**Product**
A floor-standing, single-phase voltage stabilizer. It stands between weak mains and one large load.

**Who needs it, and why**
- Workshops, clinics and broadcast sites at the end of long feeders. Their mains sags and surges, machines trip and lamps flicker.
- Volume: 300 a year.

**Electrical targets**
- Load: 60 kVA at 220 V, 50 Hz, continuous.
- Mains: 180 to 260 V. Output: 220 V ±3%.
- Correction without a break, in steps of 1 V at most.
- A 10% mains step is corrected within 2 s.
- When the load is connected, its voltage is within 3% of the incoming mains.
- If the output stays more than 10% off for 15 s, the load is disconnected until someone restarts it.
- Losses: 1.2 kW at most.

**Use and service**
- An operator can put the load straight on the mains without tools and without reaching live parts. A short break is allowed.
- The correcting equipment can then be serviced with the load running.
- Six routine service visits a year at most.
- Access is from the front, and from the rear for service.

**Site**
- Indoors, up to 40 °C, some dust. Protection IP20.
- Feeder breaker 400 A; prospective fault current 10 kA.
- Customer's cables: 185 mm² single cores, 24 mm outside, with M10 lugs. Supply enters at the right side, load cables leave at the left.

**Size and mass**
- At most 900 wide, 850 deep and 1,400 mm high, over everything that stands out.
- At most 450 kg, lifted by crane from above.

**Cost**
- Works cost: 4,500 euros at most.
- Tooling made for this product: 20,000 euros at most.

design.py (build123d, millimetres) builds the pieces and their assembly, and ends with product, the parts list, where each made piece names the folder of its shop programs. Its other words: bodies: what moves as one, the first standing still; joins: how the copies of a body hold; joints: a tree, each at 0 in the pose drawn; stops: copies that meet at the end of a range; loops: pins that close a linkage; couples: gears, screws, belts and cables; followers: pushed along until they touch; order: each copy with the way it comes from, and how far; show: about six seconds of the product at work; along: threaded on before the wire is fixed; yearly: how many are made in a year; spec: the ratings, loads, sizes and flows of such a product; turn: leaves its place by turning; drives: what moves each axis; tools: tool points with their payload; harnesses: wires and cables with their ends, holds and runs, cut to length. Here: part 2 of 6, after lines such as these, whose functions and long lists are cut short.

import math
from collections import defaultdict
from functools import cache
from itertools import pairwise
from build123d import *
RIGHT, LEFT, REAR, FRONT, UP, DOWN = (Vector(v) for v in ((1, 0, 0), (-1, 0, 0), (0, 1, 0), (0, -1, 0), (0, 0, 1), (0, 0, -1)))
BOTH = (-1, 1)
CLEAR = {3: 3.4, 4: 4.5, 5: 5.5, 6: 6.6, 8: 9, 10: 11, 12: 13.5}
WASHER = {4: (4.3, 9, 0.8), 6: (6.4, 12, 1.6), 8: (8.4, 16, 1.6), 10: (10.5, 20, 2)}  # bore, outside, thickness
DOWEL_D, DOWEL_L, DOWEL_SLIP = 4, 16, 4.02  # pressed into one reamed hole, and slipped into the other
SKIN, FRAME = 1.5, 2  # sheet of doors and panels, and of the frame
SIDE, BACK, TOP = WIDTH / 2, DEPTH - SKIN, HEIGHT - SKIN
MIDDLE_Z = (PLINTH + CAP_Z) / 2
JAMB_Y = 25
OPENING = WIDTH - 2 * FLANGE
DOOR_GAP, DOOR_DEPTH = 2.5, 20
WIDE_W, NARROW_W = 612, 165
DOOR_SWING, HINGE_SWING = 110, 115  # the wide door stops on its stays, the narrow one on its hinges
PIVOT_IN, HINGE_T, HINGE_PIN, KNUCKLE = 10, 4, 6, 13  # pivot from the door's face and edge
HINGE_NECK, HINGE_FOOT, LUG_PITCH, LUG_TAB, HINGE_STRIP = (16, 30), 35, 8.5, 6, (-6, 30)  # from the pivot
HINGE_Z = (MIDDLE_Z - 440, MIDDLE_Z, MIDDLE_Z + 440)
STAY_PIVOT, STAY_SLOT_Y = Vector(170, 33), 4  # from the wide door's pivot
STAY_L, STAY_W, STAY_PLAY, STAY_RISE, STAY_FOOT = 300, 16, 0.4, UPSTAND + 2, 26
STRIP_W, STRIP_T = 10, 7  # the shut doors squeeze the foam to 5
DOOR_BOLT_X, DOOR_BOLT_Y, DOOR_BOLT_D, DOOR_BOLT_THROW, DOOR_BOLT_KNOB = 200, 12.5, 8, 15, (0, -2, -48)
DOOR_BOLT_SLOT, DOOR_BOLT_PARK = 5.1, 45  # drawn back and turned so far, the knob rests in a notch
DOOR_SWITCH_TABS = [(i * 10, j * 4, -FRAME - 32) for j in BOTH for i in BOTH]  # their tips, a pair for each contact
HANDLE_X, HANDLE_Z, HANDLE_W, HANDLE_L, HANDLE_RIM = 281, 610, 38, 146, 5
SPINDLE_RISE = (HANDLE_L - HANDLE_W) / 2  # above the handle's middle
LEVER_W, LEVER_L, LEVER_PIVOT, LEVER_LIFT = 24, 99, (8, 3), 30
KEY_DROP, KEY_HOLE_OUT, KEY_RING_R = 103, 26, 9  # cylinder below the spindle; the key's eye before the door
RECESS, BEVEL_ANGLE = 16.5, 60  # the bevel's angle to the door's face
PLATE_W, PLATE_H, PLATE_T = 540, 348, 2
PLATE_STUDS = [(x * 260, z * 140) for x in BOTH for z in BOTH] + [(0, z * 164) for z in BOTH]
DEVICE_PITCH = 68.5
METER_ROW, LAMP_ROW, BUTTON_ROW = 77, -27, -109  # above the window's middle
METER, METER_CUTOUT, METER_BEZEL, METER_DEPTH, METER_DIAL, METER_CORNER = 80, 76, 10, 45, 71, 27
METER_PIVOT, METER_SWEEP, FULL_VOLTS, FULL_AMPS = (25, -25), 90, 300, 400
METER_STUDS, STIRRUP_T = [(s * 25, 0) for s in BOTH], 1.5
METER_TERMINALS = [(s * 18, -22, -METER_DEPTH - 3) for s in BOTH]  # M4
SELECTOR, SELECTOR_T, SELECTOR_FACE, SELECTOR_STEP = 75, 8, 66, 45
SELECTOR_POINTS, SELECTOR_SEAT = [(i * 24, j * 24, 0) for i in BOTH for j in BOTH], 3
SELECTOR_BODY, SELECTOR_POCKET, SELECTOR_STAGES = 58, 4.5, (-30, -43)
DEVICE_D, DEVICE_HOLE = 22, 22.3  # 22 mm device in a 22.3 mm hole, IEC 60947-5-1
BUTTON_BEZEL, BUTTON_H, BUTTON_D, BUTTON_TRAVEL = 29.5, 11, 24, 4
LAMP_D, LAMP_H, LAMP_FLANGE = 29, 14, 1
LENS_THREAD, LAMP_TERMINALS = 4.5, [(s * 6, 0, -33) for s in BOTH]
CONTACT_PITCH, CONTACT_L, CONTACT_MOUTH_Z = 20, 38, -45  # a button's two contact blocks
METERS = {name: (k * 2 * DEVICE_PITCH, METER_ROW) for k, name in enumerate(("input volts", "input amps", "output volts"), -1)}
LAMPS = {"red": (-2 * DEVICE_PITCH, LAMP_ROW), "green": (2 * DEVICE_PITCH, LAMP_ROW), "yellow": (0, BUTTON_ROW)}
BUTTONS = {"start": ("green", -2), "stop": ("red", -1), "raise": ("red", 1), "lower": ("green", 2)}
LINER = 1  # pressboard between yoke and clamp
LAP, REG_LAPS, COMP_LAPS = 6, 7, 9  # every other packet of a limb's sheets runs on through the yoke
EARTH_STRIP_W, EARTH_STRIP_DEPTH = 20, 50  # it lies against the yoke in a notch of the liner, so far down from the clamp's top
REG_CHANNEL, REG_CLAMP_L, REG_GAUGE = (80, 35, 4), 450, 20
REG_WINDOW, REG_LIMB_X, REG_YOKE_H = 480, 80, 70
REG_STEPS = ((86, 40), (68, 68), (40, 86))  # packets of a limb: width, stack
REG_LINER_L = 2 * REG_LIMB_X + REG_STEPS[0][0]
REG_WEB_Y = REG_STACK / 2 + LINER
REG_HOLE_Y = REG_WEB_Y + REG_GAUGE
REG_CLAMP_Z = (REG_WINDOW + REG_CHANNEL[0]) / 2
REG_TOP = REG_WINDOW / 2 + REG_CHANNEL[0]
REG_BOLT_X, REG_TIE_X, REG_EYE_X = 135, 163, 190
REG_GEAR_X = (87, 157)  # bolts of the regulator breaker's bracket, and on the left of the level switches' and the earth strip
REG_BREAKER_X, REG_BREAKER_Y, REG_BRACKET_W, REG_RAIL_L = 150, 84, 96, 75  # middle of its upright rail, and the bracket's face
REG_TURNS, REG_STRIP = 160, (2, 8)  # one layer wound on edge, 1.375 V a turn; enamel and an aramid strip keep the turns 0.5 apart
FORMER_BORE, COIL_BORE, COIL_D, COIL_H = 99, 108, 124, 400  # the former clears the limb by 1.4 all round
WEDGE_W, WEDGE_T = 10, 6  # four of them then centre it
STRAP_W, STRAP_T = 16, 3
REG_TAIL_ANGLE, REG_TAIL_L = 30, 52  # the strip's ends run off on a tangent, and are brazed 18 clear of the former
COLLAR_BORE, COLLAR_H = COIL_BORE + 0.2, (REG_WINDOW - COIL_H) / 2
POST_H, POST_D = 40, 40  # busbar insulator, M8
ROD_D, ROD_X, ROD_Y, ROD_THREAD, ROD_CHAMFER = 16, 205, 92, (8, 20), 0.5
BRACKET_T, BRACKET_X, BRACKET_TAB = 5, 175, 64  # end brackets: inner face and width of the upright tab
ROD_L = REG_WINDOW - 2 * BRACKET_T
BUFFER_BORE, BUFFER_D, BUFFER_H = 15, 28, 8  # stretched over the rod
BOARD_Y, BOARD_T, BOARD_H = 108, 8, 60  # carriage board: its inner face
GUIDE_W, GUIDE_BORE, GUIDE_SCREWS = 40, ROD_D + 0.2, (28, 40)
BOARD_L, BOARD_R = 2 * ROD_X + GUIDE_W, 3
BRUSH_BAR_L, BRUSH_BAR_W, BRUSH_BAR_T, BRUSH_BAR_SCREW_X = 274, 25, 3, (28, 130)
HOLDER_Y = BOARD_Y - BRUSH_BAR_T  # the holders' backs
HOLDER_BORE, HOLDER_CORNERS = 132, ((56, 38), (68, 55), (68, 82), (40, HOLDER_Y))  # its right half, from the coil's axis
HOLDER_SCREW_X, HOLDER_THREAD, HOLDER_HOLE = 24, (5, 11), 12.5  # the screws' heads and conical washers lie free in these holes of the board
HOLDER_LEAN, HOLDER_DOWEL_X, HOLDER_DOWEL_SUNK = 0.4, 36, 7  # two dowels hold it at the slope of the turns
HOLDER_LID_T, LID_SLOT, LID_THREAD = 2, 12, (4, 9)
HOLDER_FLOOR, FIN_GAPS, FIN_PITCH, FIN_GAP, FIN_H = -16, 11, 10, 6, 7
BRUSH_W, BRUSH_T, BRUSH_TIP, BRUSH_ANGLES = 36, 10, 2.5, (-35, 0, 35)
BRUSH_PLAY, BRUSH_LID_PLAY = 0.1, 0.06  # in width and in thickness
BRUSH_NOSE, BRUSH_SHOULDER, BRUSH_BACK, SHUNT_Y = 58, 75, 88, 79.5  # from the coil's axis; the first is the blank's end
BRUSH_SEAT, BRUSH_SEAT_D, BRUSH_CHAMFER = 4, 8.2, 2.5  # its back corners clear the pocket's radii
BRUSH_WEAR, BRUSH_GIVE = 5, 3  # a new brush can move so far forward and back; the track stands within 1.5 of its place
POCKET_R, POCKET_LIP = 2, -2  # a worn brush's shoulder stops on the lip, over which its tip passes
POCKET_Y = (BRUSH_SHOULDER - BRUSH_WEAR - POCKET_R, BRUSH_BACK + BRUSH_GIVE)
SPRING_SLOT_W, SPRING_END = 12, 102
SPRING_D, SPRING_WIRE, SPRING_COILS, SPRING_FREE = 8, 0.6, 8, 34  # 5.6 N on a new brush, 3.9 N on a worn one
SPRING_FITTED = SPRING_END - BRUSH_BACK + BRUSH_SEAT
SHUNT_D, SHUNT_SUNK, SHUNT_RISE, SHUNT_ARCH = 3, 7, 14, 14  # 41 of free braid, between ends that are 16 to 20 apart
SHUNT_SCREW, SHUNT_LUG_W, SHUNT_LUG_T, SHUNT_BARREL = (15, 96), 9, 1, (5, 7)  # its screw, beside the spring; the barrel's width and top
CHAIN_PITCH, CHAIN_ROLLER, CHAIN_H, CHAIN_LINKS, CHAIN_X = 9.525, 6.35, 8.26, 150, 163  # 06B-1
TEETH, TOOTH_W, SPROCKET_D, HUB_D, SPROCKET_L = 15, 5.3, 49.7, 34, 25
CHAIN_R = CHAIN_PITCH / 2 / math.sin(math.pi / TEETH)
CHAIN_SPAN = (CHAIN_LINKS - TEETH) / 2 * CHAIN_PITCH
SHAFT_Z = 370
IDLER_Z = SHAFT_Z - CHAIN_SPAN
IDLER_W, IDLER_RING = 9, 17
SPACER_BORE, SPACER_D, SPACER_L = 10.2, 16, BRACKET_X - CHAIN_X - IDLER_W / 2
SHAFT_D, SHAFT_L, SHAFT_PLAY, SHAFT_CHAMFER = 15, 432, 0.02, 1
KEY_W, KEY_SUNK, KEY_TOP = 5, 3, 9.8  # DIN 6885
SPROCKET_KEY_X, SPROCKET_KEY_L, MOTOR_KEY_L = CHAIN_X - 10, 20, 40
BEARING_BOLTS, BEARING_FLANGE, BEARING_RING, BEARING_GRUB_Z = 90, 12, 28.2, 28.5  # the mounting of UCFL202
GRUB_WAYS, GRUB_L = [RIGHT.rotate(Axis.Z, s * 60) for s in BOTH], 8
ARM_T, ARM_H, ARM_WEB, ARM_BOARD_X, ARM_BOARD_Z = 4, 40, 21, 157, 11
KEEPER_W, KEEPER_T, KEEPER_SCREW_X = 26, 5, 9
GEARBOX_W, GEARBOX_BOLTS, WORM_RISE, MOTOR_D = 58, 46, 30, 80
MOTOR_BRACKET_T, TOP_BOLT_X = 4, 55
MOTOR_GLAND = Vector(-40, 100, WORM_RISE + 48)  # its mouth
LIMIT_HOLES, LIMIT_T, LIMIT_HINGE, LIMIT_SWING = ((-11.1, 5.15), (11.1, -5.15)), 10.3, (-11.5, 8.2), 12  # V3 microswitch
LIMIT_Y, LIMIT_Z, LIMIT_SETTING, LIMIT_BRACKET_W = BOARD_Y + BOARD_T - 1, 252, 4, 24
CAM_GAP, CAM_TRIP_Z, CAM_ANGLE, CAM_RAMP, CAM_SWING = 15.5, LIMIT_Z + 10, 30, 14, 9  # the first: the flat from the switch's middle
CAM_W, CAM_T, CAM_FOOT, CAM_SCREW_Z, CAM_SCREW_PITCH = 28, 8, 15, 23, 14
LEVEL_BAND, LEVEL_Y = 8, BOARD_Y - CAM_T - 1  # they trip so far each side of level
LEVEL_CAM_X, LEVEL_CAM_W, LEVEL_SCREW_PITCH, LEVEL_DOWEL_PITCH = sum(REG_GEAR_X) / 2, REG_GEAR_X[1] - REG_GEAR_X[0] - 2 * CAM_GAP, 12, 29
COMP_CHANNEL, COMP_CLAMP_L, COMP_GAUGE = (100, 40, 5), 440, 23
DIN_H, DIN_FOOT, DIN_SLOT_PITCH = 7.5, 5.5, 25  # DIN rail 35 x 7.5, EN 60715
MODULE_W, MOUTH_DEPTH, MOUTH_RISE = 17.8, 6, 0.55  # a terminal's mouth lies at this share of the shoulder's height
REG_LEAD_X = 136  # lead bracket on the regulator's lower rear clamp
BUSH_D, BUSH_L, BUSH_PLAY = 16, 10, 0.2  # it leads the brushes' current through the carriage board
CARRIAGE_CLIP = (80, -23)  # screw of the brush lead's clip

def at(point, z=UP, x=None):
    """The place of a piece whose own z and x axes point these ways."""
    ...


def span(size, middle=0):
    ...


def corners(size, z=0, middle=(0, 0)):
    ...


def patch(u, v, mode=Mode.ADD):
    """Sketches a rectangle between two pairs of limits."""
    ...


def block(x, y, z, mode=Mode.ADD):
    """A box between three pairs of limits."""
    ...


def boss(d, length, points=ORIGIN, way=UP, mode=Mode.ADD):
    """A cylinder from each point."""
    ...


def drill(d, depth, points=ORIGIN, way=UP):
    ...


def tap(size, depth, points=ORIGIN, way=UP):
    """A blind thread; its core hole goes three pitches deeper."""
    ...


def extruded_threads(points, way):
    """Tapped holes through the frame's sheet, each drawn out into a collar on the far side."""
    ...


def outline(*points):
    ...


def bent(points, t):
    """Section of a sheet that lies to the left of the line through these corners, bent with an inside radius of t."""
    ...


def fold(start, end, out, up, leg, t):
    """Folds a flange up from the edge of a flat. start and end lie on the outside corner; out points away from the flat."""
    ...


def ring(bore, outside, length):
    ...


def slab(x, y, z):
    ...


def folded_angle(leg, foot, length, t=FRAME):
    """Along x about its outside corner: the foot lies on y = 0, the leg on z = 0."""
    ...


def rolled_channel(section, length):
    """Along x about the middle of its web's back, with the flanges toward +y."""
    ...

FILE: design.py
@cache
def make_hinge_strip():  # stiffens the door's hinged edge and locates the lugs
    with BuildPart() as strip:
        with BuildSketch(Plane.XZ.offset(PIVOT_IN - SKIN)):
            patch(HINGE_STRIP, span(HINGE_Z[-1] - HINGE_Z[0] + 60))
            with Locations(*[(0, z - MIDDLE_Z) for z in HINGE_Z]), GridLocations(0, LUG_PITCH, 1, 2):
                Rectangle(LUG_TAB + 0.2, HINGE_T + 0.2, mode=Mode.SUBTRACT)
        extrude(amount=-SKIN)
    return strip.part


def grooved_pin(length):  # the three raised grooves that make its press fit are left off
    with BuildPart() as pin:
        boss(10.5, 3.5)
        fillet(pin.edges().sort_by(Axis.Z)[-1], 3)
        boss(HINGE_PIN, length, way=DOWN)
        chamfer(pin.edges().sort_by(Axis.Z)[0], 0.8)
    return pin.part


@cache
def make_hinge_pin():
    return grooved_pin(16)


@cache
def make_stay_pin():
    return grooved_pin(10)


def stay_end(angle):
    """Where a stay's sliding pin lies on the wide door, from its pivot, when it stands open by this angle."""
    x, y, _ = STAY_PIVOT.rotate(Axis.Z, angle)
    return Vector(x + math.sqrt(STAY_L ** 2 - (y - STAY_SLOT_Y) ** 2), STAY_SLOT_Y)


STAY_SLOT = (round(stay_end(DOOR_SWING).X + STAY_PLAY / 2, 1), round(stay_end(0).X) + 4)


@cache
def make_door_stay():
    """Origin: its pivot on the frame."""
    with BuildPart() as stay:
        with BuildSketch(), Locations((STAY_L / 2, 0)):
            SlotCenterToCenter(STAY_L, STAY_W)
        extrude(amount=HINGE_T)
        drill(HINGE_PIN + STAY_PLAY, HINGE_T)
        drill(HINGE_PIN, HINGE_T, [(STAY_L, 0, 0)])
    return stay.part


@cache
def make_stay_bracket():
    with BuildPart() as bracket:
        add(folded_angle(STAY_FOOT, STAY_FOOT, 60, HINGE_T))
        drill(HINGE_PIN, HINGE_T, [(0, PIVOT_IN + STAY_PIVOT.Y - JAMB_Y - FRAME, 0)], DOWN)
    return bracket.part


@cache
def make_stay_track():  # the end of its slot stops the door
    length = STAY_SLOT[1] - STAY_SLOT[0]
    with BuildPart() as track:
        add(folded_angle(21, STAY_FOOT, 340))
        with BuildSketch(), Locations((0, PIVOT_IN + STAY_SLOT_Y - SKIN)):
            SlotCenterToCenter(length, HINGE_PIN + STAY_PLAY)
        extrude(amount=-FRAME, mode=Mode.SUBTRACT)
    return track.part


@cache
def make_door_strip():
    return slab(OPENING - 10, STRIP_T, STRIP_W)


@cache
def make_door_bolt_case():
    """The bolt's axis is z; the door's edge lies on z = 0."""
    with BuildPart() as case:
        block(span(18), (SKIN - DOOR_BOLT_Y, 7), (-72, -8))
        fillet(case.edges().filter_by(Axis.Z).group_by(Axis.Y)[-1], 4)
        drill(DOOR_BOLT_D + 0.2, 80, way=DOWN)
        with BuildSketch(Plane.XZ):
            with Locations((0, DOOR_BOLT_KNOB[2] - DOOR_BOLT_THROW / 2)):
                SlotCenterToCenter(DOOR_BOLT_THROW, DOOR_BOLT_SLOT, rotation=90)
        extrude(amount=-8, mode=Mode.SUBTRACT)
        half = DOOR_BOLT_SLOT / 2
        notch = outline((-half, 14), (-half, 0), *[Vector(half, y).rotate(Axis.Z, -DOOR_BOLT_PARK) for y in (0, 14)])
        extrude(Plane.XY.offset(DOOR_BOLT_KNOB[2] - DOOR_BOLT_THROW) * notch, amount=half, both=True, mode=Mode.SUBTRACT)
    return case.part


@cache
def make_door_bolt():
    with BuildPart() as bolt:
        boss(DOOR_BOLT_D, 68, [(0, 0, DOOR_BOLT_THROW - 1)], DOWN)
        chamfer(bolt.edges().sort_by(Axis.Z)[-1], 1.5)
        drill(5, DOOR_BOLT_D, [DOOR_BOLT_KNOB], REAR)
    return bolt.part


@cache
def make_door_bolt_knob():
    with BuildPart() as knob:
        boss(10, 8, [REAR * 16 + DOOR_BOLT_KNOB], REAR)
        fillet(knob.edges().filter_by(GeomType.CIRCLE), 2)
        boss(5, 16, [DOOR_BOLT_KNOB], REAR)
    return knob.part


@cache
def make_door_switch_body():
    """The upstand's face lies on z = 0."""
    with BuildPart() as body:
        block(span(36), span(16), (-FRAME - 24, -FRAME))
        boss(10, 12, [(0, 0, -FRAME)])
        drill(5.1, 24, [(0, 0, 10)], DOWN)
        for x, y, z in DOOR_SWITCH_TABS:
            block(span(6.3, x), span(0.8, y), (z, -FRAME - 24))
    return body.part


@cache
def make_door_switch_nut():
    with BuildPart() as nut:
        with BuildSketch():
            RegularPolygon(7, 6, major_radius=False)
        extrude(amount=3)
        Hole(5)
    return nut.part


@cache
def make_door_switch_plunger():
    with BuildPart() as plunger:
        boss(5, 36, [(0, 0, JAMB_Y - SKIN)], DOWN)
        fillet(plunger.edges().sort_by(Axis.Z)[-1], 1.5)
    return plunger.part


@cache
def make_handle_dish():
    """Origin of all parts of the swing handle: the spindle's axis, on the door's face."""
    with BuildPart() as dish:
        with BuildSketch(), Locations((0, -SPINDLE_RISE)):
            SlotOverall(HANDLE_L, HANDLE_W, rotation=90)
        extrude(amount=4)
        fillet(dish.edges().group_by(Axis.Z)[-1], 2.5)
        with BuildSketch(), Locations((0, -SPINDLE_RISE)):
            SlotOverall(HANDLE_L - HANDLE_RIM - 0.2, HANDLE_W - HANDLE_RIM - 0.2, rotation=90)
        extrude(amount=-14)
        with BuildSketch(Plane.XY.offset(4)):
            Circle(LEVER_W / 2 + 1)
            patch(span(LEVER_W + 2), (LEVER_W / 2 - LEVER_L - 1, 0))
        extrude(amount=-12, mode=Mode.SUBTRACT)
        drill(12.1, 14, way=DOWN)
        boss(22, 2, [(0, -KEY_DROP, 4)])
        drill(15.1, 18, [(0, -KEY_DROP, 6)], DOWN)
    return dish.part


@cache
def make_handle_clamp():
    with BuildPart() as clamp:
        with BuildSketch(Plane.XY.offset(-SKIN)), Locations((0, -SPINDLE_RISE)):
            SlotOverall(HANDLE_L, HANDLE_W, rotation=90)
        extrude(amount=SKIN - 16)
        with BuildSketch(), Locations((0, -SPINDLE_RISE)):
            SlotOverall(HANDLE_L - HANDLE_RIM, HANDLE_W - HANDLE_RIM, rotation=90)
        extrude(amount=-14, mode=Mode.SUBTRACT)
        boss(20, DOOR_DEPTH - 16.1, [(0, 0, -16)], DOWN)
        boss(8, 3, [(0, y, -16) for y in (-30, -KEY_DROP)], DOWN)  # heads of its two screws
        drill(12.1, DOOR_DEPTH, way=DOWN)
    return clamp.part


@cache
def make_handle_spindle():
    y, z = LEVER_PIVOT
    with BuildPart() as spindle:
        boss(22, 6, [(0, 0, -8)])
        boss(12, DOOR_DEPTH - 8, [(0, 0, -8)], DOWN)
        block(span(8), span(8), (-DOOR_DEPTH - 3, -DOOR_DEPTH))
        block(span(8), span(2, y), (-2, z))
        boss(3, 8, [(-4, y, z)], RIGHT)
        boss(2, 14, [(-7, y, z)], RIGHT)
    return spindle.part


@cache
def make_handle_lever():
    y, z = LEVER_PIVOT
    with BuildPart() as lever:
        with BuildSketch(Plane.XY.offset(1)):
            Circle(LEVER_W / 2)
            patch(span(LEVER_W), (LEVER_W / 2 - LEVER_L, 0))
        extrude(amount=5)
        fillet(lever.edges().group_by(Axis.Z)[-1], 1.5)
        block(span(8.2), (y - 3, y + 2.5), (1, z + 1.7), Mode.SUBTRACT)
        drill(2.1, 14.2, [(-7.1, y, z)], RIGHT)
    return lever.part


@cache
def make_handle_cam():  # it reaches behind the wide door's edge
    reach = HANDLE_X - (WIDE_W - SIDE) + 4
    with BuildPart() as cam:
        with BuildSketch(Plane.XY.offset(-DOOR_DEPTH)):
            with Locations((-reach / 2, 0)):
                SlotCenterToCenter(reach, 20)
            Rectangle(8, 8, mode=Mode.SUBTRACT)
        extrude(amount=-3)
        boss(14, 4, [(0, 0, -DOOR_DEPTH - 3)], DOWN)  # head of its screw
    return cam.part


@cache
def make_lock_plug():
    with BuildPart() as plug:
        boss(15, 18.5, [(0, 0, -12)])
        block(span(2), span(7), (-11, 7), Mode.SUBTRACT)
    return plug.part


@cache
def make_key():
    """Origin: its eye; the blade points along +x."""
    with BuildPart() as key:
        with BuildSketch():
            with Locations((5, 0)):
                Circle(10)
            patch((10, KEY_HOLE_OUT - 6.5), span(10))
            Polygon((15, -3.5), (35, -3.5), (37, -1), (34, 2.5), (32, 1), (30, 3.5), (28, 1.5), (26, 3), (24, 1), (22, 3.5), (15, 3.5), align=None)
            Circle(2.2, mode=Mode.SUBTRACT)
        extrude(amount=1, both=True)
    return key.part


@cache
def make_key_ring():
    with BuildPart() as loop:
        Torus(KEY_RING_R, 0.7)
    return loop.part


# ---------------------------------------------------------------- Control plate; its face is z = 0 for every device


@cache
def make_control_plate():
    with BuildPart() as plate:
        with BuildSketch():
            RectangleRounded(PLATE_W, PLATE_H, 4)
            with Locations(*METERS.values()):
                Rectangle(METER_CUTOUT, METER_CUTOUT, mode=Mode.SUBTRACT)
        extrude(amount=-PLATE_T)
        drill(DEVICE_HOLE, PLATE_T, [*LAMPS.values(), *[(k * DEVICE_PITCH, BUTTON_ROW) for _, k in BUTTONS.values()]], DOWN)
        drill(12, PLATE_T, [(0, LAMP_ROW)], DOWN)
        drill(CLEAR[4], PLATE_T, [(x, y + LAMP_ROW) for x, y, _ in SELECTOR_POINTS], DOWN)
        drill(CLEAR[5], PLATE_T, PLATE_STUDS, DOWN)
    return plate.part


def make_plate_spacer():
    return ring(7, 12, RECESS - SKIN)


POINTER_Z = METER_BEZEL - 3


def dial_outline():
    half = METER_DIAL / 2
    return outline((-half, -half), (half - METER_CORNER, -half), (half, METER_CORNER - half), (half, half), (-half, half))


@cache
def make_meter_case():
    with BuildPart() as case:
        with BuildSketch():
            RectangleRounded(METER, METER, 2)
        extrude(amount=METER_BEZEL)
        chamfer(case.edges().group_by(Axis.Z)[-1], 1)
        extrude(Plane.XY.offset(METER_BEZEL) * dial_outline(), amount=-5, mode=Mode.SUBTRACT)
        block((0, METER_PIVOT[0] + 3), (METER_PIVOT[1] - 3, 0), span(0.7, POINTER_Z), Mode.SUBTRACT)  # the pointer swings under the corner
        boss(1.5, METER_BEZEL, [METER_PIVOT])
        drill(6, 0.6, [(29, -29, METER_BEZEL)], DOWN)  # zero screw
        block(span(5, 29), span(0.8, -29), (METER_BEZEL - 1.5, METER_BEZEL), Mode.SUBTRACT)
        block(span(METER_CUTOUT - 0.5), span(METER_CUTOUT - 0.5), (-METER_DEPTH, 0))
        boss(8.8, 3, METER_TERMINALS)
        boss(10, 1.5, METER_TERMINALS)  # rim that holds the terminal's cap
        boss(4, 9, METER_TERMINALS, DOWN)
        boss(4, METER_DEPTH + 8, METER_STUDS, DOWN)
    return case.part


@cache
def make_meter_dial():
    with BuildPart() as dial:
        extrude(Plane.XY.offset(METER_BEZEL - 5) * dial_outline(), amount=1)
        with BuildSketch(Plane.XY.offset(METER_BEZEL - 4)), Locations(METER_PIVOT):
            with PolarLocations(50, 21, 90, METER_SWEEP, endpoint=True):
                Rectangle(3, 0.4)
            with PolarLocations(48.5, 5, 90, METER_SWEEP, endpoint=True):
                Rectangle(6, 0.8)
        extrude(amount=-0.3, mode=Mode.SUBTRACT)
    return dial.part


@cache
def make_meter_pointer():
    with BuildPart() as pointer:
        with BuildSketch(Plane.XY.offset(POINTER_Z)), Locations(METER_PIVOT):
            Polygon((-51, 0), (-38, -1.2), (0, -1.2), (0, 1.2), (-38, 1.2), align=None)
            Circle(2.5)
            Circle(0.8, mode=Mode.SUBTRACT)
        extrude(amount=0.25, both=True)
    return pointer.part


@cache
def make_meter_glass():
    with BuildPart() as glass:
        extrude(Plane.XY.offset(METER_BEZEL - 1.5) * dial_outline(), amount=1)
    return glass.part


@cache
def make_meter_stirrup():  # it presses on the plate's back
    x, z = METER_CUTOUT / 2 + 3, -METER_DEPTH - STIRRUP_T
    with BuildPart() as stirrup:
        extrude(Plane.XZ * bent([(-x, -PLATE_T), (-x, z), (x, z), (x, -PLATE_T)], STIRRUP_T), amount=7, both=True)
        drill(CLEAR[4], -z, METER_STUDS, DOWN)
    return stirrup.part


@cache
def make_terminal_cap():
    """It snaps on the collar under a meter's terminal, which ends on z = 0; the wires leave along +y."""
    with BuildPart() as cap:
        for r, half, (near, far), mode in ((7, 7, (-3, 11), Mode.ADD), (5.8, 5.8, (-1.5, 9.8), Mode.SUBTRACT), (4.5, 4, (-3, -1.5), Mode.SUBTRACT)):  # the last leaves a lip
            with BuildSketch(Plane.XY.offset(near)):
                Circle(r)
                patch((-half, half), (0, 11))
            extrude(amount=far - near, mode=mode)
    return cap.part


@cache
def make_selector_frame():
    with BuildPart() as frame:
        with BuildSketch():
            RectangleRounded(SELECTOR, SELECTOR, 6)
        extrude(amount=SELECTOR_T)
        fillet(frame.edges().group_by(Axis.Z)[-1], 1.5)
        with BuildSketch(Plane.XY.offset(SELECTOR_T)):
            RectangleRounded(SELECTOR_FACE, SELECTOR_FACE, 3)
        extrude(amount=-1.5, mode=Mode.SUBTRACT)
        drill(CLEAR[4], SELECTOR_T, SELECTOR_POINTS)
        drill(8.5, SELECTOR_T, [(x, y, SELECTOR_SEAT) for x, y, _ in SELECTOR_POINTS])  # its screws lie under the legend
        drill(10, SELECTOR_T)
    return frame.part


@cache
def make_selector_legend():
    with BuildPart() as legend:
        with BuildSketch(Plane.XY.offset(SELECTOR_T - 1.5)):
            RectangleRounded(SELECTOR_FACE, SELECTOR_FACE, 3)
            Circle(5, mode=Mode.SUBTRACT)
        extrude(amount=1)
        with BuildSketch(Plane.XY.offset(SELECTOR_T - 0.5)), PolarLocations(26, 3, 90 - SELECTOR_STEP, 2 * SELECTOR_STEP, endpoint=True):
            Rectangle(5, 1)
        extrude(amount=-0.3, mode=Mode.SUBTRACT)
    return legend.part


@cache
def make_selector_knob():
    """It points along +y."""
    with BuildPart() as knob:
        boss(38, 8, [(0, 0, SELECTOR_T)])
        fillet(knob.edges().sort_by(Axis.Z)[-1], 3)
        with BuildSketch(Plane.XY.offset(SELECTOR_T + 1)) as grip:
            Polygon((-5.5, -31), (5.5, -31), (8, 0), (6, 20), (0, 30), (-6, 20), (-8, 0), align=None)
            fillet(grip.vertices(), 3)
        extrude(amount=23)
        fillet(knob.edges().group_by(Axis.Z)[-1], 2)
        drill(4, 1, [(0, 6, SELECTOR_T + 24)], DOWN)  # its fixing screw
        boss(8, 18, [(0, 0, SELECTOR_T)], DOWN)
    return knob.part


@cache
def make_selector_body():
    with BuildPart() as body:
        with BuildSketch(Plane.XY.offset(-PLATE_T)):
            RectangleRounded(SELECTOR_BODY, SELECTOR_BODY, 4)
        extrude(amount=-50)
        for x, y, z in [p for stage in SELECTOR_STAGES for p in corners((SELECTOR_BODY, SELECTOR_BODY / 2), stage)]:  # terminals
            block(span(2 * SELECTOR_POCKET, x), span(11.6, y), span(10, z), Mode.SUBTRACT)
        drill(8.1, 10, way=DOWN)
        drill(4, 12, SELECTOR_POINTS, DOWN)
    return body.part


@cache
def make_ring_nut():
    with BuildPart() as nut:
        with BuildSketch(Plane.XY.offset(-PLATE_T)):
            Circle(14)
            with PolarLocations(14, 12):
                Circle(1, mode=Mode.SUBTRACT)
            Circle(DEVICE_D / 2, mode=Mode.SUBTRACT)
        extrude(amount=-5)
    return nut.part


@cache
def make_button_barrel():
    with BuildPart() as barrel:
        boss(BUTTON_BEZEL, BUTTON_H)
        chamfer(barrel.edges().sort_by(Axis.Z)[-1], 1.5)
        boss(DEVICE_D, 18, way=DOWN)
        drill(BUTTON_D + 0.3, BUTTON_H, [(0, 0, 1)])
    return barrel.part


@cache
def make_button():
    with BuildPart() as button:
        boss(BUTTON_D, BUTTON_H - BUTTON_TRAVEL, [(0, 0, 1 + BUTTON_TRAVEL)])
        fillet(button.edges().sort_by(Axis.Z)[-1], 0.8)
    return button.part


@cache
def make_button_contacts():  # one block that closes and one that opens
    with BuildPart() as blocks:
        with BuildSketch(Plane.XY.offset(-14)):
            RectangleRounded(30, 40, 2)
        extrude(amount=-10)
        drill(DEVICE_D, 18, way=DOWN)
        for s in BOTH:
            block(span(9.6, s * CONTACT_PITCH / 2), span(CONTACT_L), (-52, -24))
        drill(6.6, 3, corners((CONTACT_PITCH, CONTACT_L - 10), -52))  # terminal screws
        for x, y, z in corners((CONTACT_PITCH, CONTACT_L), CONTACT_MOUTH_Z):
            block(span(7, x), span(2 * MOUTH_DEPTH, y), span(5, z), Mode.SUBTRACT)
    return blocks.part


LENS_SEAT = [(0, 0, LAMP_FLANGE)]


@cache
def make_lamp_body():
    with BuildPart() as body:
        boss(LAMP_D - 1, LAMP_FLANGE)
        boss(DEVICE_D, LENS_THREAD, LENS_SEAT)
        boss(DEVICE_D, 42, way=DOWN)
        for s in BOTH:
            block((s, s * 12), span(13.6), (-42, -33), Mode.SUBTRACT)
        boss(6.5, 4, LAMP_TERMINALS, DOWN)  # terminal screws
    return body.part


@cache
def make_lamp_lens():
    with BuildPart() as lens:
        boss(LAMP_D, 6, LENS_SEAT)
        chamfer(lens.edges().sort_by(Axis.Z)[-1], 1)
        boss(LAMP_D - 5, LAMP_H - LAMP_FLANGE, LENS_SEAT)
        fillet(lens.edges().sort_by(Axis.Z)[-1], 3.5)
        drill(DEVICE_D, LENS_THREAD, LENS_SEAT)
    return lens.part


# ---------------------------------------------------------------- Column regulator


def lapped_limb(section, window, yoke, laps):
    """Its sheets lie square to y."""
    with BuildPart() as limb:
        extrude(section, amount=window / 2, both=True)
        with BuildSketch():
            with GridLocations(0, 2 * LAP, 1, laps):
                Rectangle(window, LAP)
            add(section, mode=Mode.INTERSECT)
        extrude(amount=window / 2 + yoke, both=True)
    return limb.part


def yoke_liner(length, height, clamp, strip_x):
    """Origin: the middle of its edge at the window."""
    with BuildPart() as liner:
        with BuildSketch(Plane.XZ):
            patch(span(length), (0, height))
            patch(span(EARTH_STRIP_W + 2, strip_x), (clamp - EARTH_STRIP_DEPTH - 1, height), Mode.SUBTRACT)
        extrude(amount=LINER / 2, both=True)
    return liner.part


@cache
def make_earth_strip():
    """It earths a core at one point. Origin: the upper edge of the clamp's back; it is bolted down on a washer."""
    top = WASHER[8][2] + LINER
    with BuildPart() as strip:
        extrude(Plane.YZ * bent([(COMP_GAUGE + 10, top), (-LINER, top), (-LINER, -EARTH_STRIP_DEPTH)], LINER), amount=EARTH_STRIP_W / 2, both=True)
        with BuildSketch(), Locations((0, (REG_GAUGE + COMP_GAUGE) / 2)):
            SlotCenterToCenter(COMP_GAUGE - REG_GAUGE, CLEAR[8], rotation=90)
        extrude(amount=top, mode=Mode.SUBTRACT)
    return strip.part


def stepped_section(longer=0):
    with BuildSketch() as section:
        for width, stack in REG_STEPS:
            Rectangle(width + longer, stack)
    return section.sketch


@cache
def make_regulator_limb():
    return lapped_limb(stepped_section(), REG_WINDOW, REG_YOKE_H, REG_LAPS)


@cache
def make_regulator_yoke():
    with BuildPart() as yoke:
        extrude(stepped_section(2 * REG_LIMB_X), amount=REG_YOKE_H / 2, both=True)
        with Locations(*[(s * REG_LIMB_X, 0, (REG_WINDOW + REG_YOKE_H) / 2) for s in BOTH]):
            add(make_regulator_limb(), mode=Mode.SUBTRACT)
    return yoke.part


@cache
def make_regulator_liner():
    return yoke_liner(REG_LINER_L, REG_YOKE_H, REG_CHANNEL[0], -REG_GEAR_X[0])


@cache
def make_limb_wedge():
    return slab(WEDGE_T, WEDGE_W, REG_WINDOW)


def regulator_clamp(outer_x, outer_size):
    """The flange toward -z faces the coils."""
    height, _, wall = REG_CHANNEL
    with BuildPart() as clamp:
        add(rolled_channel(REG_CHANNEL, REG_CLAMP_L))
        drill(CLEAR[10], wall, [(s * REG_BOLT_X, 0, 0) for s in BOTH], REAR)
        drill(CLEAR[10], wall, [(s * REG_TIE_X, REG_GAUGE, -height / 2) for s in BOTH])
        drill(CLEAR[8], wall, [(s * ROD_X, REG_GAUGE, -height / 2) for s in BOTH])
        drill(CLEAR[outer_size], wall, [(s * outer_x, REG_GAUGE, height / 2) for s in BOTH], DOWN)
    return clamp.part


@cache
def make_regulator_clamp_lower():
    with BuildPart() as clamp:
        add(regulator_clamp(ROD_X, 10))
        drill(CLEAR[8], REG_CHANNEL[2], [(-REG_LEAD_X, REG_GAUGE, -REG_CHANNEL[0] / 2)])
    return clamp.part


@cache
def make_regulator_clamp_upper():
    with BuildPart() as clamp:
        add(regulator_clamp(TOP_BOLT_X, 8))
        drill(CLEAR[8], REG_CHANNEL[2], [(s * x, REG_GAUGE, REG_CHANNEL[0] / 2) for s in BOTH for x in REG_GEAR_X], DOWN)
        drill(CLEAR[10], REG_CHANNEL[2], [(-REG_EYE_X, REG_GAUGE, REG_CHANNEL[0] / 2)], DOWN)
    return clamp.part


def make_regulator_former():
    return ring(FORMER_BORE, COIL_BORE, REG_WINDOW)


def column_winding(hand):  # drawn without its turns
    """Wound on the former, and polished bare outside for the brushes; its tails point to the other column."""
    with BuildPart() as winding:
        add(ring(COIL_BORE, COIL_D, COIL_H))
        for k, z in zip(BOTH, (0, COIL_H - REG_STRIP[0])):
            with Locations(Rot(0, 0, hand * k * REG_TAIL_ANGLE)):
                block((hand * (COIL_D / 2 - REG_STRIP[1]), hand * COIL_D / 2), (0, -k * REG_TAIL_L), (z, z + REG_STRIP[0]))
    return winding.part


def make_regulator_winding_left():  # a left-hand helix
    return column_winding(1)


def make_regulator_winding_right():  # a right-hand helix, as the flux returns through its limb
    return column_winding(-1)


def make_coil_collar():
    return ring(COLLAR_BORE, COIL_D, COLLAR_H)


@cache
def make_coil_strap():
    """Brazed on the tails of both coils; it runs out to an insulator on the clamp."""
    y, z = REG_WEB_Y + REG_CHANNEL[2] + POST_H + STRAP_T, REG_CLAMP_Z - COIL_H / 2
    with BuildPart() as strap:
        extrude(Plane.YZ * bent([(0, 0), (y, 0), (y, z + 12)], STRAP_T), amount=STRAP_W / 2, both=True)
        drill(CLEAR[8], STRAP_T, [(0, y, z)], FRONT)
    return strap.part


@cache
def make_insulator():
    with BuildPart() as post:
        boss(0.8 * POST_D, POST_H)
        with BuildSketch(Plane.XY.offset(0.3 * POST_H)):
            RegularPolygon(POST_D / 2, 8)
        extrude(amount=0.4 * POST_H)
        for z, way in ((0, UP), (POST_H, DOWN)):
            drill(8, 14, [(0, 0, z)], way)
            drill(9.5, 1, [(0, 0, z)], way)
    return post.part


REG_RAIL_SCREWS = [(REG_BREAKER_X, -REG_BREAKER_Y, z) for z in span(2 * DIN_SLOT_PITCH, REG_CLAMP_Z)]


@cache
def make_breaker_bracket():
    """It hangs from the upper front clamp. Origin: the regulator's middle."""
    middle, top = sum(REG_GEAR_X) / 2, REG_TOP + FRAME
    with BuildPart() as bracket:
        section = bent([(14 - REG_HOLE_Y, top), (-REG_BREAKER_Y, top), (-REG_BREAKER_Y, REG_CLAMP_Z - REG_RAIL_L / 2)], FRAME)
        extrude(Plane.YZ.offset(middle) * section, amount=REG_BRACKET_W / 2, both=True)
        drill(CLEAR[8], FRAME, [(x, -REG_HOLE_Y, REG_TOP) for x in REG_GEAR_X])
        extruded_threads(REG_RAIL_SCREWS, REAR)
    return bracket.part


def end_bracket(tab_top):
    """Carries two guide rods on z = 0; its tab stands between the yoke clamps, with its inner face on x = 0."""
    with BuildPart() as bracket:
        with BuildSketch() as plan:
            patch((2 * BRACKET_T, REG_CLAMP_L / 2 - BRACKET_X), span(2 * ROD_Y + BUFFER_D))
            fillet(plan.vertices(), 5)
        extrude(amount=BRACKET_T)
        fold((0, -BRACKET_TAB / 2, 0), (0, BRACKET_TAB / 2, 0), LEFT, UP, tab_top, BRACKET_T)
        drill(CLEAR[8], BRACKET_T, [(ROD_X - BRACKET_X, s * y, 0) for s in BOTH for y in (REG_HOLE_Y, ROD_Y)])
    return bracket.part


@cache
def make_head_bracket():
    axis = SHAFT_Z - ROD_L / 2
    with BuildPart() as bracket:
        add(end_bracket(axis + BEARING_BOLTS / 2 + 15))
        drill(24, BRACKET_T, [(0, 0, axis)], RIGHT)
        drill(CLEAR[10], BRACKET_T, [(0, 0, z) for z in span(BEARING_BOLTS, axis)], RIGHT)
    return bracket.part


@cache
def make_idler_bracket():
    axis = -IDLER_Z - ROD_L / 2
    with BuildPart() as bracket:
        add(end_bracket(axis + 26))
        with BuildSketch(Plane.YZ), Locations((0, axis + 2)):
            SlotCenterToCenter(12, 10.5, rotation=90)  # tensions the chain
        extrude(amount=BRACKET_T, mode=Mode.SUBTRACT)
    return bracket.part


@cache
def make_guide_rod():
    with BuildPart() as rod:
        Cylinder(ROD_D / 2, ROD_L)
        chamfer(rod.edges().filter_by(GeomType.CIRCLE), ROD_CHAMFER)
        for s in BOTH:
            tap(*ROD_THREAD, [(0, 0, s * ROD_L / 2)], DOWN * s)
    return rod.part


def make_buffer():
    return ring(BUFFER_BORE, BUFFER_D, BUFFER_H)


def holder_places(s):
    """On the front (-1) or rear (1) board. The columns are wound in opposite hands, so their holders lean opposite ways."""
    return [Pos(k * REG_LIMB_X, 0, 0) * Rot(0, k * s * HOLDER_LEAN, 0) for k in BOTH]


def holder_points(s, x):
    """A pair for each holder, on the board's face."""
    points = [(place * Pos(j * x, 0, 0)).position for place in holder_places(s) for j in BOTH]
    return [(p.X, p.Z) for p in points]


BRUSH_BAR_SCREWS = [(s * x, 0) for s in BOTH for x in BRUSH_BAR_SCREW_X]
GUIDE_SCREW_POINTS = [(x, z) for s in BOTH for x, z, _ in corners(GUIDE_SCREWS, middle=(s * ROD_X, 0))]
ARM_SCREWS = [(i * ARM_BOARD_X, j * ARM_BOARD_Z) for i in BOTH for j in BOTH]
CLIP_SCREWS = {s: [(s * CARRIAGE_CLIP[0], CARRIAGE_CLIP[1])] for s in BOTH}
CAM_X = TOP_BOLT_X + CAM_GAP + CAM_W / 2
CAM_SCREWS = {s: [(x, CAM_SCREW_Z) for x in span(CAM_SCREW_PITCH, -s * CAM_X)] for s in BOTH}

LEVEL_SCREWS, LEVEL_DOWELS = ([(x, CAM_SCREW_Z) for x in span(pitch, LEVEL_CAM_X)] for pitch in (LEVEL_SCREW_PITCH, LEVEL_DOWEL_PITCH))


def board_holes(s):
    """Of the front (-1) or rear (1) board, by diameter."""
    return {DOWEL_SLIP: holder_points(s, HOLDER_DOWEL_X) + LEVEL_DOWELS * (s < 0),
            CLEAR[4]: BRUSH_BAR_SCREWS + CLIP_SCREWS[s] + CAM_SCREWS[s] + LEVEL_SCREWS * (s < 0),
            CLEAR[5]: GUIDE_SCREW_POINTS + ARM_SCREWS, HOLDER_HOLE: holder_points(s, HOLDER_SCREW_X)}


def carriage_board(s):
    with BuildPart() as board:
        with BuildSketch(Plane.XZ):
            RectangleRounded(BOARD_L, BOARD_H, BOARD_R)
            for d, points in board_holes(s).items():
                with Locations(*points):
                    Circle(d / 2, mode=Mode.SUBTRACT)
            Circle((BUSH_D + BUSH_PLAY) / 2, mode=Mode.SUBTRACT)
        extrude(amount=-BOARD_T)
    return board.part


@cache
def make_carriage_board():
    return carriage_board(-1)


@cache
def make_rear_carriage_board():
    return carriage_board(1)


def make_terminal_bush():
    return ring(CLEAR[8], BUSH_D, BUSH_L)


@cache
def make_brush_bar():
    with BuildPart() as bar:
        block(span(BRUSH_BAR_L), (0, BRUSH_BAR_T), span(BRUSH_BAR_W))
        for d, x in ((HOLDER_THREAD[0], HOLDER_SCREW_X), (DOWEL_D, HOLDER_DOWEL_X)):  # wide enough for a holder that leans either way
            drill(d + 1, BRUSH_BAR_T, [(i * REG_LIMB_X + j * x, 0, 0) for i in BOTH for j in BOTH], REAR)
        drill(CLEAR[4], BRUSH_BAR_T, [(x, 0, z) for x, z in BRUSH_BAR_SCREWS], REAR)
        drill(CLEAR[8], BRUSH_BAR_T, way=REAR)
    return bar.part


@cache
def make_guide_block():
    half = BOARD_Y - ROD_Y
    with BuildPart() as guide:
        Box(GUIDE_W, 2 * half, BOARD_H)
        Hole(GUIDE_BORE / 2)
        tap(5, 15, [(x, half, z) for x, z, _ in corners(GUIDE_SCREWS)], FRONT)
    return guide.part


POCKET_TOP = (BRUSH_T + BRUSH_LID_PLAY) / 2
LID_TOP = POCKET_TOP + HOLDER_LID_T
SHUNT_ROOTS = [Vector(0, SHUNT_Y).rotate(Axis.Z, angle) for angle in BRUSH_ANGLES]
LID_SCREWS = [Vector(math.copysign(SHUNT_SCREW[0], angle), SHUNT_SCREW[1]).rotate(Axis.Z, angle) for angle in BRUSH_ANGLES]


def holder_plan():
    with BuildSketch() as plan:
        Polygon(*HOLDER_CORNERS, *[(-x, y) for x, y in reversed(HOLDER_CORNERS)], align=None)
        Circle(HOLDER_BORE / 2, mode=Mode.SUBTRACT)
    return plan.sketch


@cache
def make_brush_holder():
    """Origin: the coil's axis, at which its three pockets aim. Cooling fins below."""
    width, turns = BRUSH_W + BRUSH_PLAY, [Rot(0, 0, angle) for angle in BRUSH_ANGLES]
    with BuildPart() as holder:
        extrude(Plane.XY.offset(HOLDER_FLOOR) * holder_plan(), amount=POCKET_TOP - HOLDER_FLOOR)
        with BuildSketch(), Locations(*turns):
            for wide, (front, back) in ((width, POCKET_Y), (SPRING_SLOT_W, (BRUSH_SHOULDER, SPRING_END))):
                with Locations((0, (front + back) / 2)):
                    RectangleRounded(wide, back - front, POCKET_R)
        extrude(amount=POCKET_TOP, both=True, mode=Mode.SUBTRACT)
        with Locations(*turns):
            block(span(width), (BRUSH_NOSE, BRUSH_SHOULDER), (POCKET_LIP, POCKET_TOP), Mode.SUBTRACT)
        with GridLocations(FIN_PITCH, 0, FIN_GAPS, 1):
            block(span(FIN_GAP), (0, HOLDER_Y), (HOLDER_FLOOR, HOLDER_FLOOR + FIN_H), Mode.SUBTRACT)
        tap(*HOLDER_THREAD, [(s * HOLDER_SCREW_X, HOLDER_Y, 0) for s in BOTH], FRONT)
        drill(DOWEL_D, HOLDER_DOWEL_SUNK + 1, [(s * HOLDER_DOWEL_X, HOLDER_Y, 0) for s in BOTH], FRONT)
        tap(*LID_THREAD, [p + UP * POCKET_TOP for p in LID_SCREWS], DOWN)
    return holder.part


@cache
def make_holder_lid():
    """The shunts rise through its slots, and move along them as the brushes wear."""
    with BuildPart() as lid:
        with BuildSketch():
            add(holder_plan())
            for root in SHUNT_ROOTS:
                with Locations(root - root.normalized() * (BRUSH_WEAR - BRUSH_GIVE) / 2 + FRONT * BRUSH_W / 2):
                    SlotCenterToCenter(BRUSH_W, LID_SLOT, rotation=90, mode=Mode.SUBTRACT)
        extrude(amount=HOLDER_LID_T)
        drill(CLEAR[4], HOLDER_LID_T, LID_SCREWS)
    return lid.part


@cache
def make_brush():
    """Electrographite, whose contact drop limits the current in a bridged turn. Origin: the coil's axis, to which its face is bedded."""
    with BuildPart() as brush:
        block(span(BRUSH_W), (BRUSH_SHOULDER, BRUSH_BACK), span(BRUSH_T))
        chamfer(brush.edges().filter_by(Axis.Z).group_by(Axis.Y)[-1], BRUSH_CHAMFER)
        block(span(BRUSH_W), (BRUSH_NOSE, BRUSH_SHOULDER), span(BRUSH_TIP))
        drill(COIL_D, BRUSH_T, [(0, 0, -BRUSH_T / 2)])
        drill(BRUSH_SEAT_D, BRUSH_SEAT, [(0, BRUSH_BACK, 0)], FRONT)
        drill(SHUNT_D, SHUNT_SUNK, [(0, SHUNT_Y, BRUSH_T / 2)], DOWN)
    return brush.part


def make_brush_spring():
    return ring(SPRING_D - 2 * SPRING_WIRE, SPRING_D, SPRING_FITTED)


@cache
def make_brush_shunt():
    """A slack arch of copper braid, tamped into the brush, with a ring lug. Origin: where it leaves the brush."""
    reach, seat = (LID_SCREWS[0] - SHUNT_ROOTS[0]).length, LID_TOP - BRUSH_T / 2
    with BuildPart() as shunt:
        with BuildSketch(Plane.XY.offset(SHUNT_RISE)):
            Circle(SHUNT_D / 2)
        revolve(axis=Axis((SHUNT_ARCH / 2, 0, SHUNT_RISE), REAR), revolution_arc=180)
        for x, z in ((0, -SHUNT_SUNK), (SHUNT_ARCH, seat)):
            boss(SHUNT_D, SHUNT_RISE - z, [(x, 0, z)])
        boss(SHUNT_BARREL[0], SHUNT_BARREL[1] - seat, [(SHUNT_ARCH, 0, seat)])
        with BuildSketch(Plane.XY.offset(seat)), Locations(((SHUNT_ARCH + reach) / 2, 0)):
            SlotCenterToCenter(reach - SHUNT_ARCH, SHUNT_LUG_W)
        extrude(amount=SHUNT_LUG_T)
        drill(CLEAR[4], SHUNT_LUG_T, [(reach, 0, seat)])
    return shunt.part


CHAIN_OUTSIDE = CHAIN_R + CHAIN_H / 2
KEEPER_SCREWS = [(s * KEEPER_SCREW_X, 0, 0) for s in BOTH]


@cache
def make_chain_arm():
    """Origin: on the back of the chain. It reaches from the carriage board to the chain."""
    reach, edge = BOARD_Y - CHAIN_OUTSIDE, -KEEPER_W / 2 - 2
    with BuildPart() as arm:
        extrude(bent([(edge, 0), (ARM_WEB, 0), (ARM_WEB, reach), (-KEEPER_W / 2, reach)], ARM_T), amount=ARM_H / 2, both=True)
        drill(CLEAR[4], ARM_T, KEEPER_SCREWS, REAR)
        drill(CLEAR[5], ARM_T, [(ARM_BOARD_X - CHAIN_X, reach, s * ARM_BOARD_Z) for s in BOTH], FRONT)
    return arm.part


@cache
def make_chain_keeper():
    """A screw on each side of the chain draws it against the arm; it is tightened with the carriage on two gauge bars, level within 0.1."""
    with BuildPart() as keeper:
        with BuildSketch(Plane.XZ):
            RectangleRounded(KEEPER_W, 30, 2)
        extrude(amount=KEEPER_T)
        drill(4, KEEPER_T, KEEPER_SCREWS, FRONT)
    return keeper.part


def key_outline(length):
    with BuildSketch() as key:
        SlotOverall(length, KEY_W)
    return key.sketch


KEYS = [(-SPROCKET_KEY_X, SPROCKET_KEY_L), (0, MOTOR_KEY_L), (SPROCKET_KEY_X, SPROCKET_KEY_L)]
KEY_FLOOR = SHAFT_D / 2 - KEY_SUNK


@cache
def make_drive_shaft():
    with BuildPart() as shaft:
        boss(SHAFT_D - SHAFT_PLAY, SHAFT_L, [(-SHAFT_L / 2, 0, 0)], RIGHT)
        chamfer(shaft.edges().filter_by(GeomType.CIRCLE), SHAFT_CHAMFER)
        for x, length in KEYS:
            extrude(Pos(x, 0, KEY_FLOOR) * key_outline(length), amount=KEY_W, mode=Mode.SUBTRACT)
    return shaft.part


@cache
def make_parallel_key(length):
    with BuildPart() as key:
        extrude(key_outline(length), amount=KEY_W)
    return key.part


@cache
def chain_wheel():
    """Teeth to ISO 606 about z; a gap points along +x."""
    seat, flank = 0.505 * CHAIN_ROLLER, 0.12 * CHAIN_ROLLER * (TEETH + 2)
    half = math.radians(70 - 45 / TEETH)
    outward = Vector(-math.cos(half), math.sin(half))
    end, centre = Vector(CHAIN_R, 0) + outward * seat, Vector(CHAIN_R, 0) + outward * (seat + flank)
    on, tip = (centre + (end - centre).rotate(Axis.Z, angle) for angle in (8, 16))
    root, side = (SPROCKET_D - CHAIN_PITCH) / 2, TOOTH_W / 2 - 0.13 * CHAIN_PITCH
    with BuildSketch() as gap:
        with BuildLine():
            ThreePointArc(end, (CHAIN_R - seat, 0), (end.X, -end.Y))
            for s in BOTH:
                ThreePointArc(*[(p.X, s * p.Y) for p in (end, on, tip)])
            Polyline(tip, (SPROCKET_D, tip.Y), (SPROCKET_D, -tip.Y), (tip.X, -tip.Y))
        make_face()
    with BuildPart() as wheel:
        rim = outline((0, -TOOTH_W / 2), (root, -TOOTH_W / 2), (SPROCKET_D / 2, -side), (SPROCKET_D / 2, side), (root, TOOTH_W / 2), (0, TOOTH_W / 2))
        revolve(Plane.XZ * rim, axis=Axis.Z)
        with BuildSketch(), PolarLocations(0, TEETH):
            add(gap.sketch)
        extrude(amount=TOOTH_W, both=True, mode=Mode.SUBTRACT)
    return wheel.part


@cache
def make_sprocket():
    with BuildPart() as sprocket:
        add(chain_wheel())
        boss(HUB_D, SPROCKET_L - TOOTH_W / 2)
        Hole(SHAFT_D / 2)
        block((0, KEY_TOP), span(KEY_W), span(2 * SPROCKET_L), Mode.SUBTRACT)
        drill(5, HUB_D, [(0, 0, SPROCKET_L / 2)], RIGHT)  # set screw on the key
    return sprocket.part


@cache
def make_idler_wheel():
    with BuildPart() as wheel:
        add(chain_wheel())
        Cylinder(15, IDLER_W - 0.4)  # outer ring of its bearing
        Hole(IDLER_RING / 2 + 0.05)
    return wheel.part


def make_idler_ring():
    return ring(10, IDLER_RING, IDLER_W)


def make_idler_spacer():
    return ring(SPACER_BORE, SPACER_D, SPACER_L)


@cache
def make_chain():  # the inner plates are drawn as one band
    """A loop in the XY plane, round the sprocket at the origin and the idler on -x."""
    wrap = [Vector(CHAIN_R, 0).rotate(Axis.Z, k * 360 / TEETH) for k in range(-(TEETH // 4), TEETH // 4 + 1)]
    run = [Vector(-(k + 0.25) * CHAIN_PITCH, CHAIN_R) for k in range(CHAIN_LINKS // 2 - len(wrap))]
    pins = wrap + run + [Vector(-CHAIN_SPAN, 0) - p for p in wrap + run]
    links = [Location((p + q) / 2, (0, 0, math.degrees(math.atan2(q.Y - p.Y, q.X - p.X)))) for p, q in zip(pins[::2], pins[1::2])]
    inside, inner, outer = 2.9, 4.3, 5.4  # from the middle to the plates' faces
    with BuildPart() as chain:
        for s in BOTH:
            with BuildSketch(Plane.XY.offset(s * inside)), Locations((-CHAIN_SPAN / 2, 0)):
                SlotCenterToCenter(CHAIN_SPAN, 2 * CHAIN_R + CHAIN_H)
                SlotCenterToCenter(CHAIN_SPAN, 2 * CHAIN_R - CHAIN_H, mode=Mode.SUBTRACT)
            extrude(amount=s * (inner - inside))
            with BuildSketch(Plane.XY.offset(s * inner)), Locations(*links):
                SlotCenterToCenter(CHAIN_PITCH, CHAIN_H - 1.2)
            extrude(amount=s * (outer - inner))
        boss(CHAIN_ROLLER, 2 * inside, [p + DOWN * inside for p in pins])
    return chain.part


@cache
def make_bearing_housing():
    with BuildPart() as housing:
        with BuildSketch() as flange:
            Polygon((-72, 0), (0, -33), (72, 0), (0, 33), align=None)
            fillet(flange.vertices().filter_by(lambda v: abs(v.X) > 1), 11.5)
            fillet(flange.vertices().filter_by(lambda v: abs(v.X) < 1), 30)
        extrude(amount=BEARING_FLANGE)
        boss(56, 25.5)
        drill(BEARING_RING + 0.1, 25.5)
        drill(40, 3, [(0, 0, 25.5)], DOWN)  # seal
        drill(12, BEARING_FLANGE, [(x, 0, 0) for x in span(BEARING_BOLTS)])
        boss(6, 10, [(0, 27, 19)], REAR)  # grease nipple
    return housing.part


@cache
def make_bearing_ring():
    with BuildPart() as inner:
        boss(BEARING_RING, 31, [(0, 0, 2.3)])
        Hole(SHAFT_D / 2)
        for way in GRUB_WAYS:
            drill(5, BEARING_RING, [(0, 0, BEARING_GRUB_Z)], way)
    return inner.part


@cache
def make_gearmotor_case():
    """The hollow shaft's axis is x; the motor lies along +y."""
    with BuildPart() as case:
        block(span(GEARBOX_W), span(80), (-40, 57))
        fillet(case.edges().filter_by(Axis.X), 8)
        boss(50, 10, [(0, 40, WORM_RISE)], REAR)
        with BuildSketch(Plane.XZ.offset(-50)), Locations((0, WORM_RISE)):
            RectangleRounded(MOTOR_D, MOTOR_D, 8)
        extrude(amount=-10)
        boss(MOTOR_D - 2, 85, [(0, 60, WORM_RISE)], REAR)
        boss(MOTOR_D - 8, 45, [(0, 145, WORM_RISE)], REAR)  # brake
        fillet(case.edges().sort_by(Axis.Y)[-1], 6)
        block(span(44), span(50, MOTOR_GLAND.Y), (WORM_RISE + 30, WORM_RISE + 62))  # terminal box
        boss(17, 18, [MOTOR_GLAND], RIGHT)
        drill(25.1, GEARBOX_W, [(-GEARBOX_W / 2, 0, 0)], RIGHT)
        drill(47, 16.1, [(-8.05, 0, 0)], RIGHT)
        drill(6, 12, [(GEARBOX_W / 2, y, z) for y, z, _ in corners((GEARBOX_BOLTS, GEARBOX_BOLTS))], LEFT)
    return case.part


@cache
def make_gearmotor_hub():
    with BuildPart() as hub:
        add(at((-8, 0, 0), RIGHT) * ring(24, 46, 16))  # worm wheel, without its teeth
        with BuildSketch(Plane.YZ):
            Circle(12.5)
            Circle(SHAFT_D / 2, mode=Mode.SUBTRACT)
            patch(span(KEY_W), (0, KEY_TOP), Mode.SUBTRACT)
        extrude(amount=GEARBOX_W / 2 + 2.5, both=True)
    return hub.part


@cache
def make_motor_bracket():
    """Origin: under the gearbox's side face, on the upper clamps."""
    axis, bolt_x = SHAFT_Z - REG_TOP, TOP_BOLT_X - GEARBOX_W / 2
    with BuildPart() as bracket:
        with BuildSketch() as foot:
            patch((2 * MOTOR_BRACKET_T, bolt_x + 16), span(2 * (REG_WEB_Y + REG_CHANNEL[1])))
            fillet(foot.vertices(), 4)
        extrude(amount=MOTOR_BRACKET_T)
        fold((0, -38, 0), (0, 38, 0), LEFT, UP, axis + 36, MOTOR_BRACKET_T)
        drill(CLEAR[8], MOTOR_BRACKET_T, [(bolt_x, s * REG_HOLE_Y, 0) for s in BOTH])
        drill(30, MOTOR_BRACKET_T, [(0, 0, axis)], RIGHT)
        drill(CLEAR[6], MOTOR_BRACKET_T, [(0, y, axis + z) for y, z, _ in corners((GEARBOX_BOLTS, GEARBOX_BOLTS))], RIGHT)
    return bracket.part


def switch_bracket(face):
    """Origin: its bolt, on the upper clamp. The switch stands upright on it, either way round."""
    out, drop, (along, across) = face - REG_HOLE_Y, LIMIT_Z - REG_TOP, LIMIT_HOLES[0]
    with BuildPart() as bracket:
        extrude(Plane.YZ * bent([(out, drop - 19), (out, FRAME), (-14, FRAME)], FRAME), amount=LIMIT_BRACKET_W / 2, both=True)
        drill(CLEAR[8], FRAME)
        with BuildSketch(Plane.XZ.offset(-out)), Locations(*corners((2 * across, 2 * along), middle=(0, drop))):
            SlotCenterToCenter(LIMIT_SETTING, CLEAR[3], rotation=90)  # the carriage stops before the buffers at any setting
        extrude(amount=FRAME, mode=Mode.SUBTRACT)
    return bracket.part


@cache
def make_limit_bracket():
    return switch_bracket(LIMIT_Y)


@cache
def make_level_bracket():
    return switch_bracket(LEVEL_Y)


def ramp(x, trip):
    """Foot and top of the ramp on a cam's edge that trips a switch at this travel; y is the height above the board's middle."""
    heel = CAM_TRIP_Z - trip
    return [(x, heel), (x - math.copysign(CAM_RAMP * math.tan(math.radians(CAM_ANGLE)), x), heel + CAM_RAMP)]
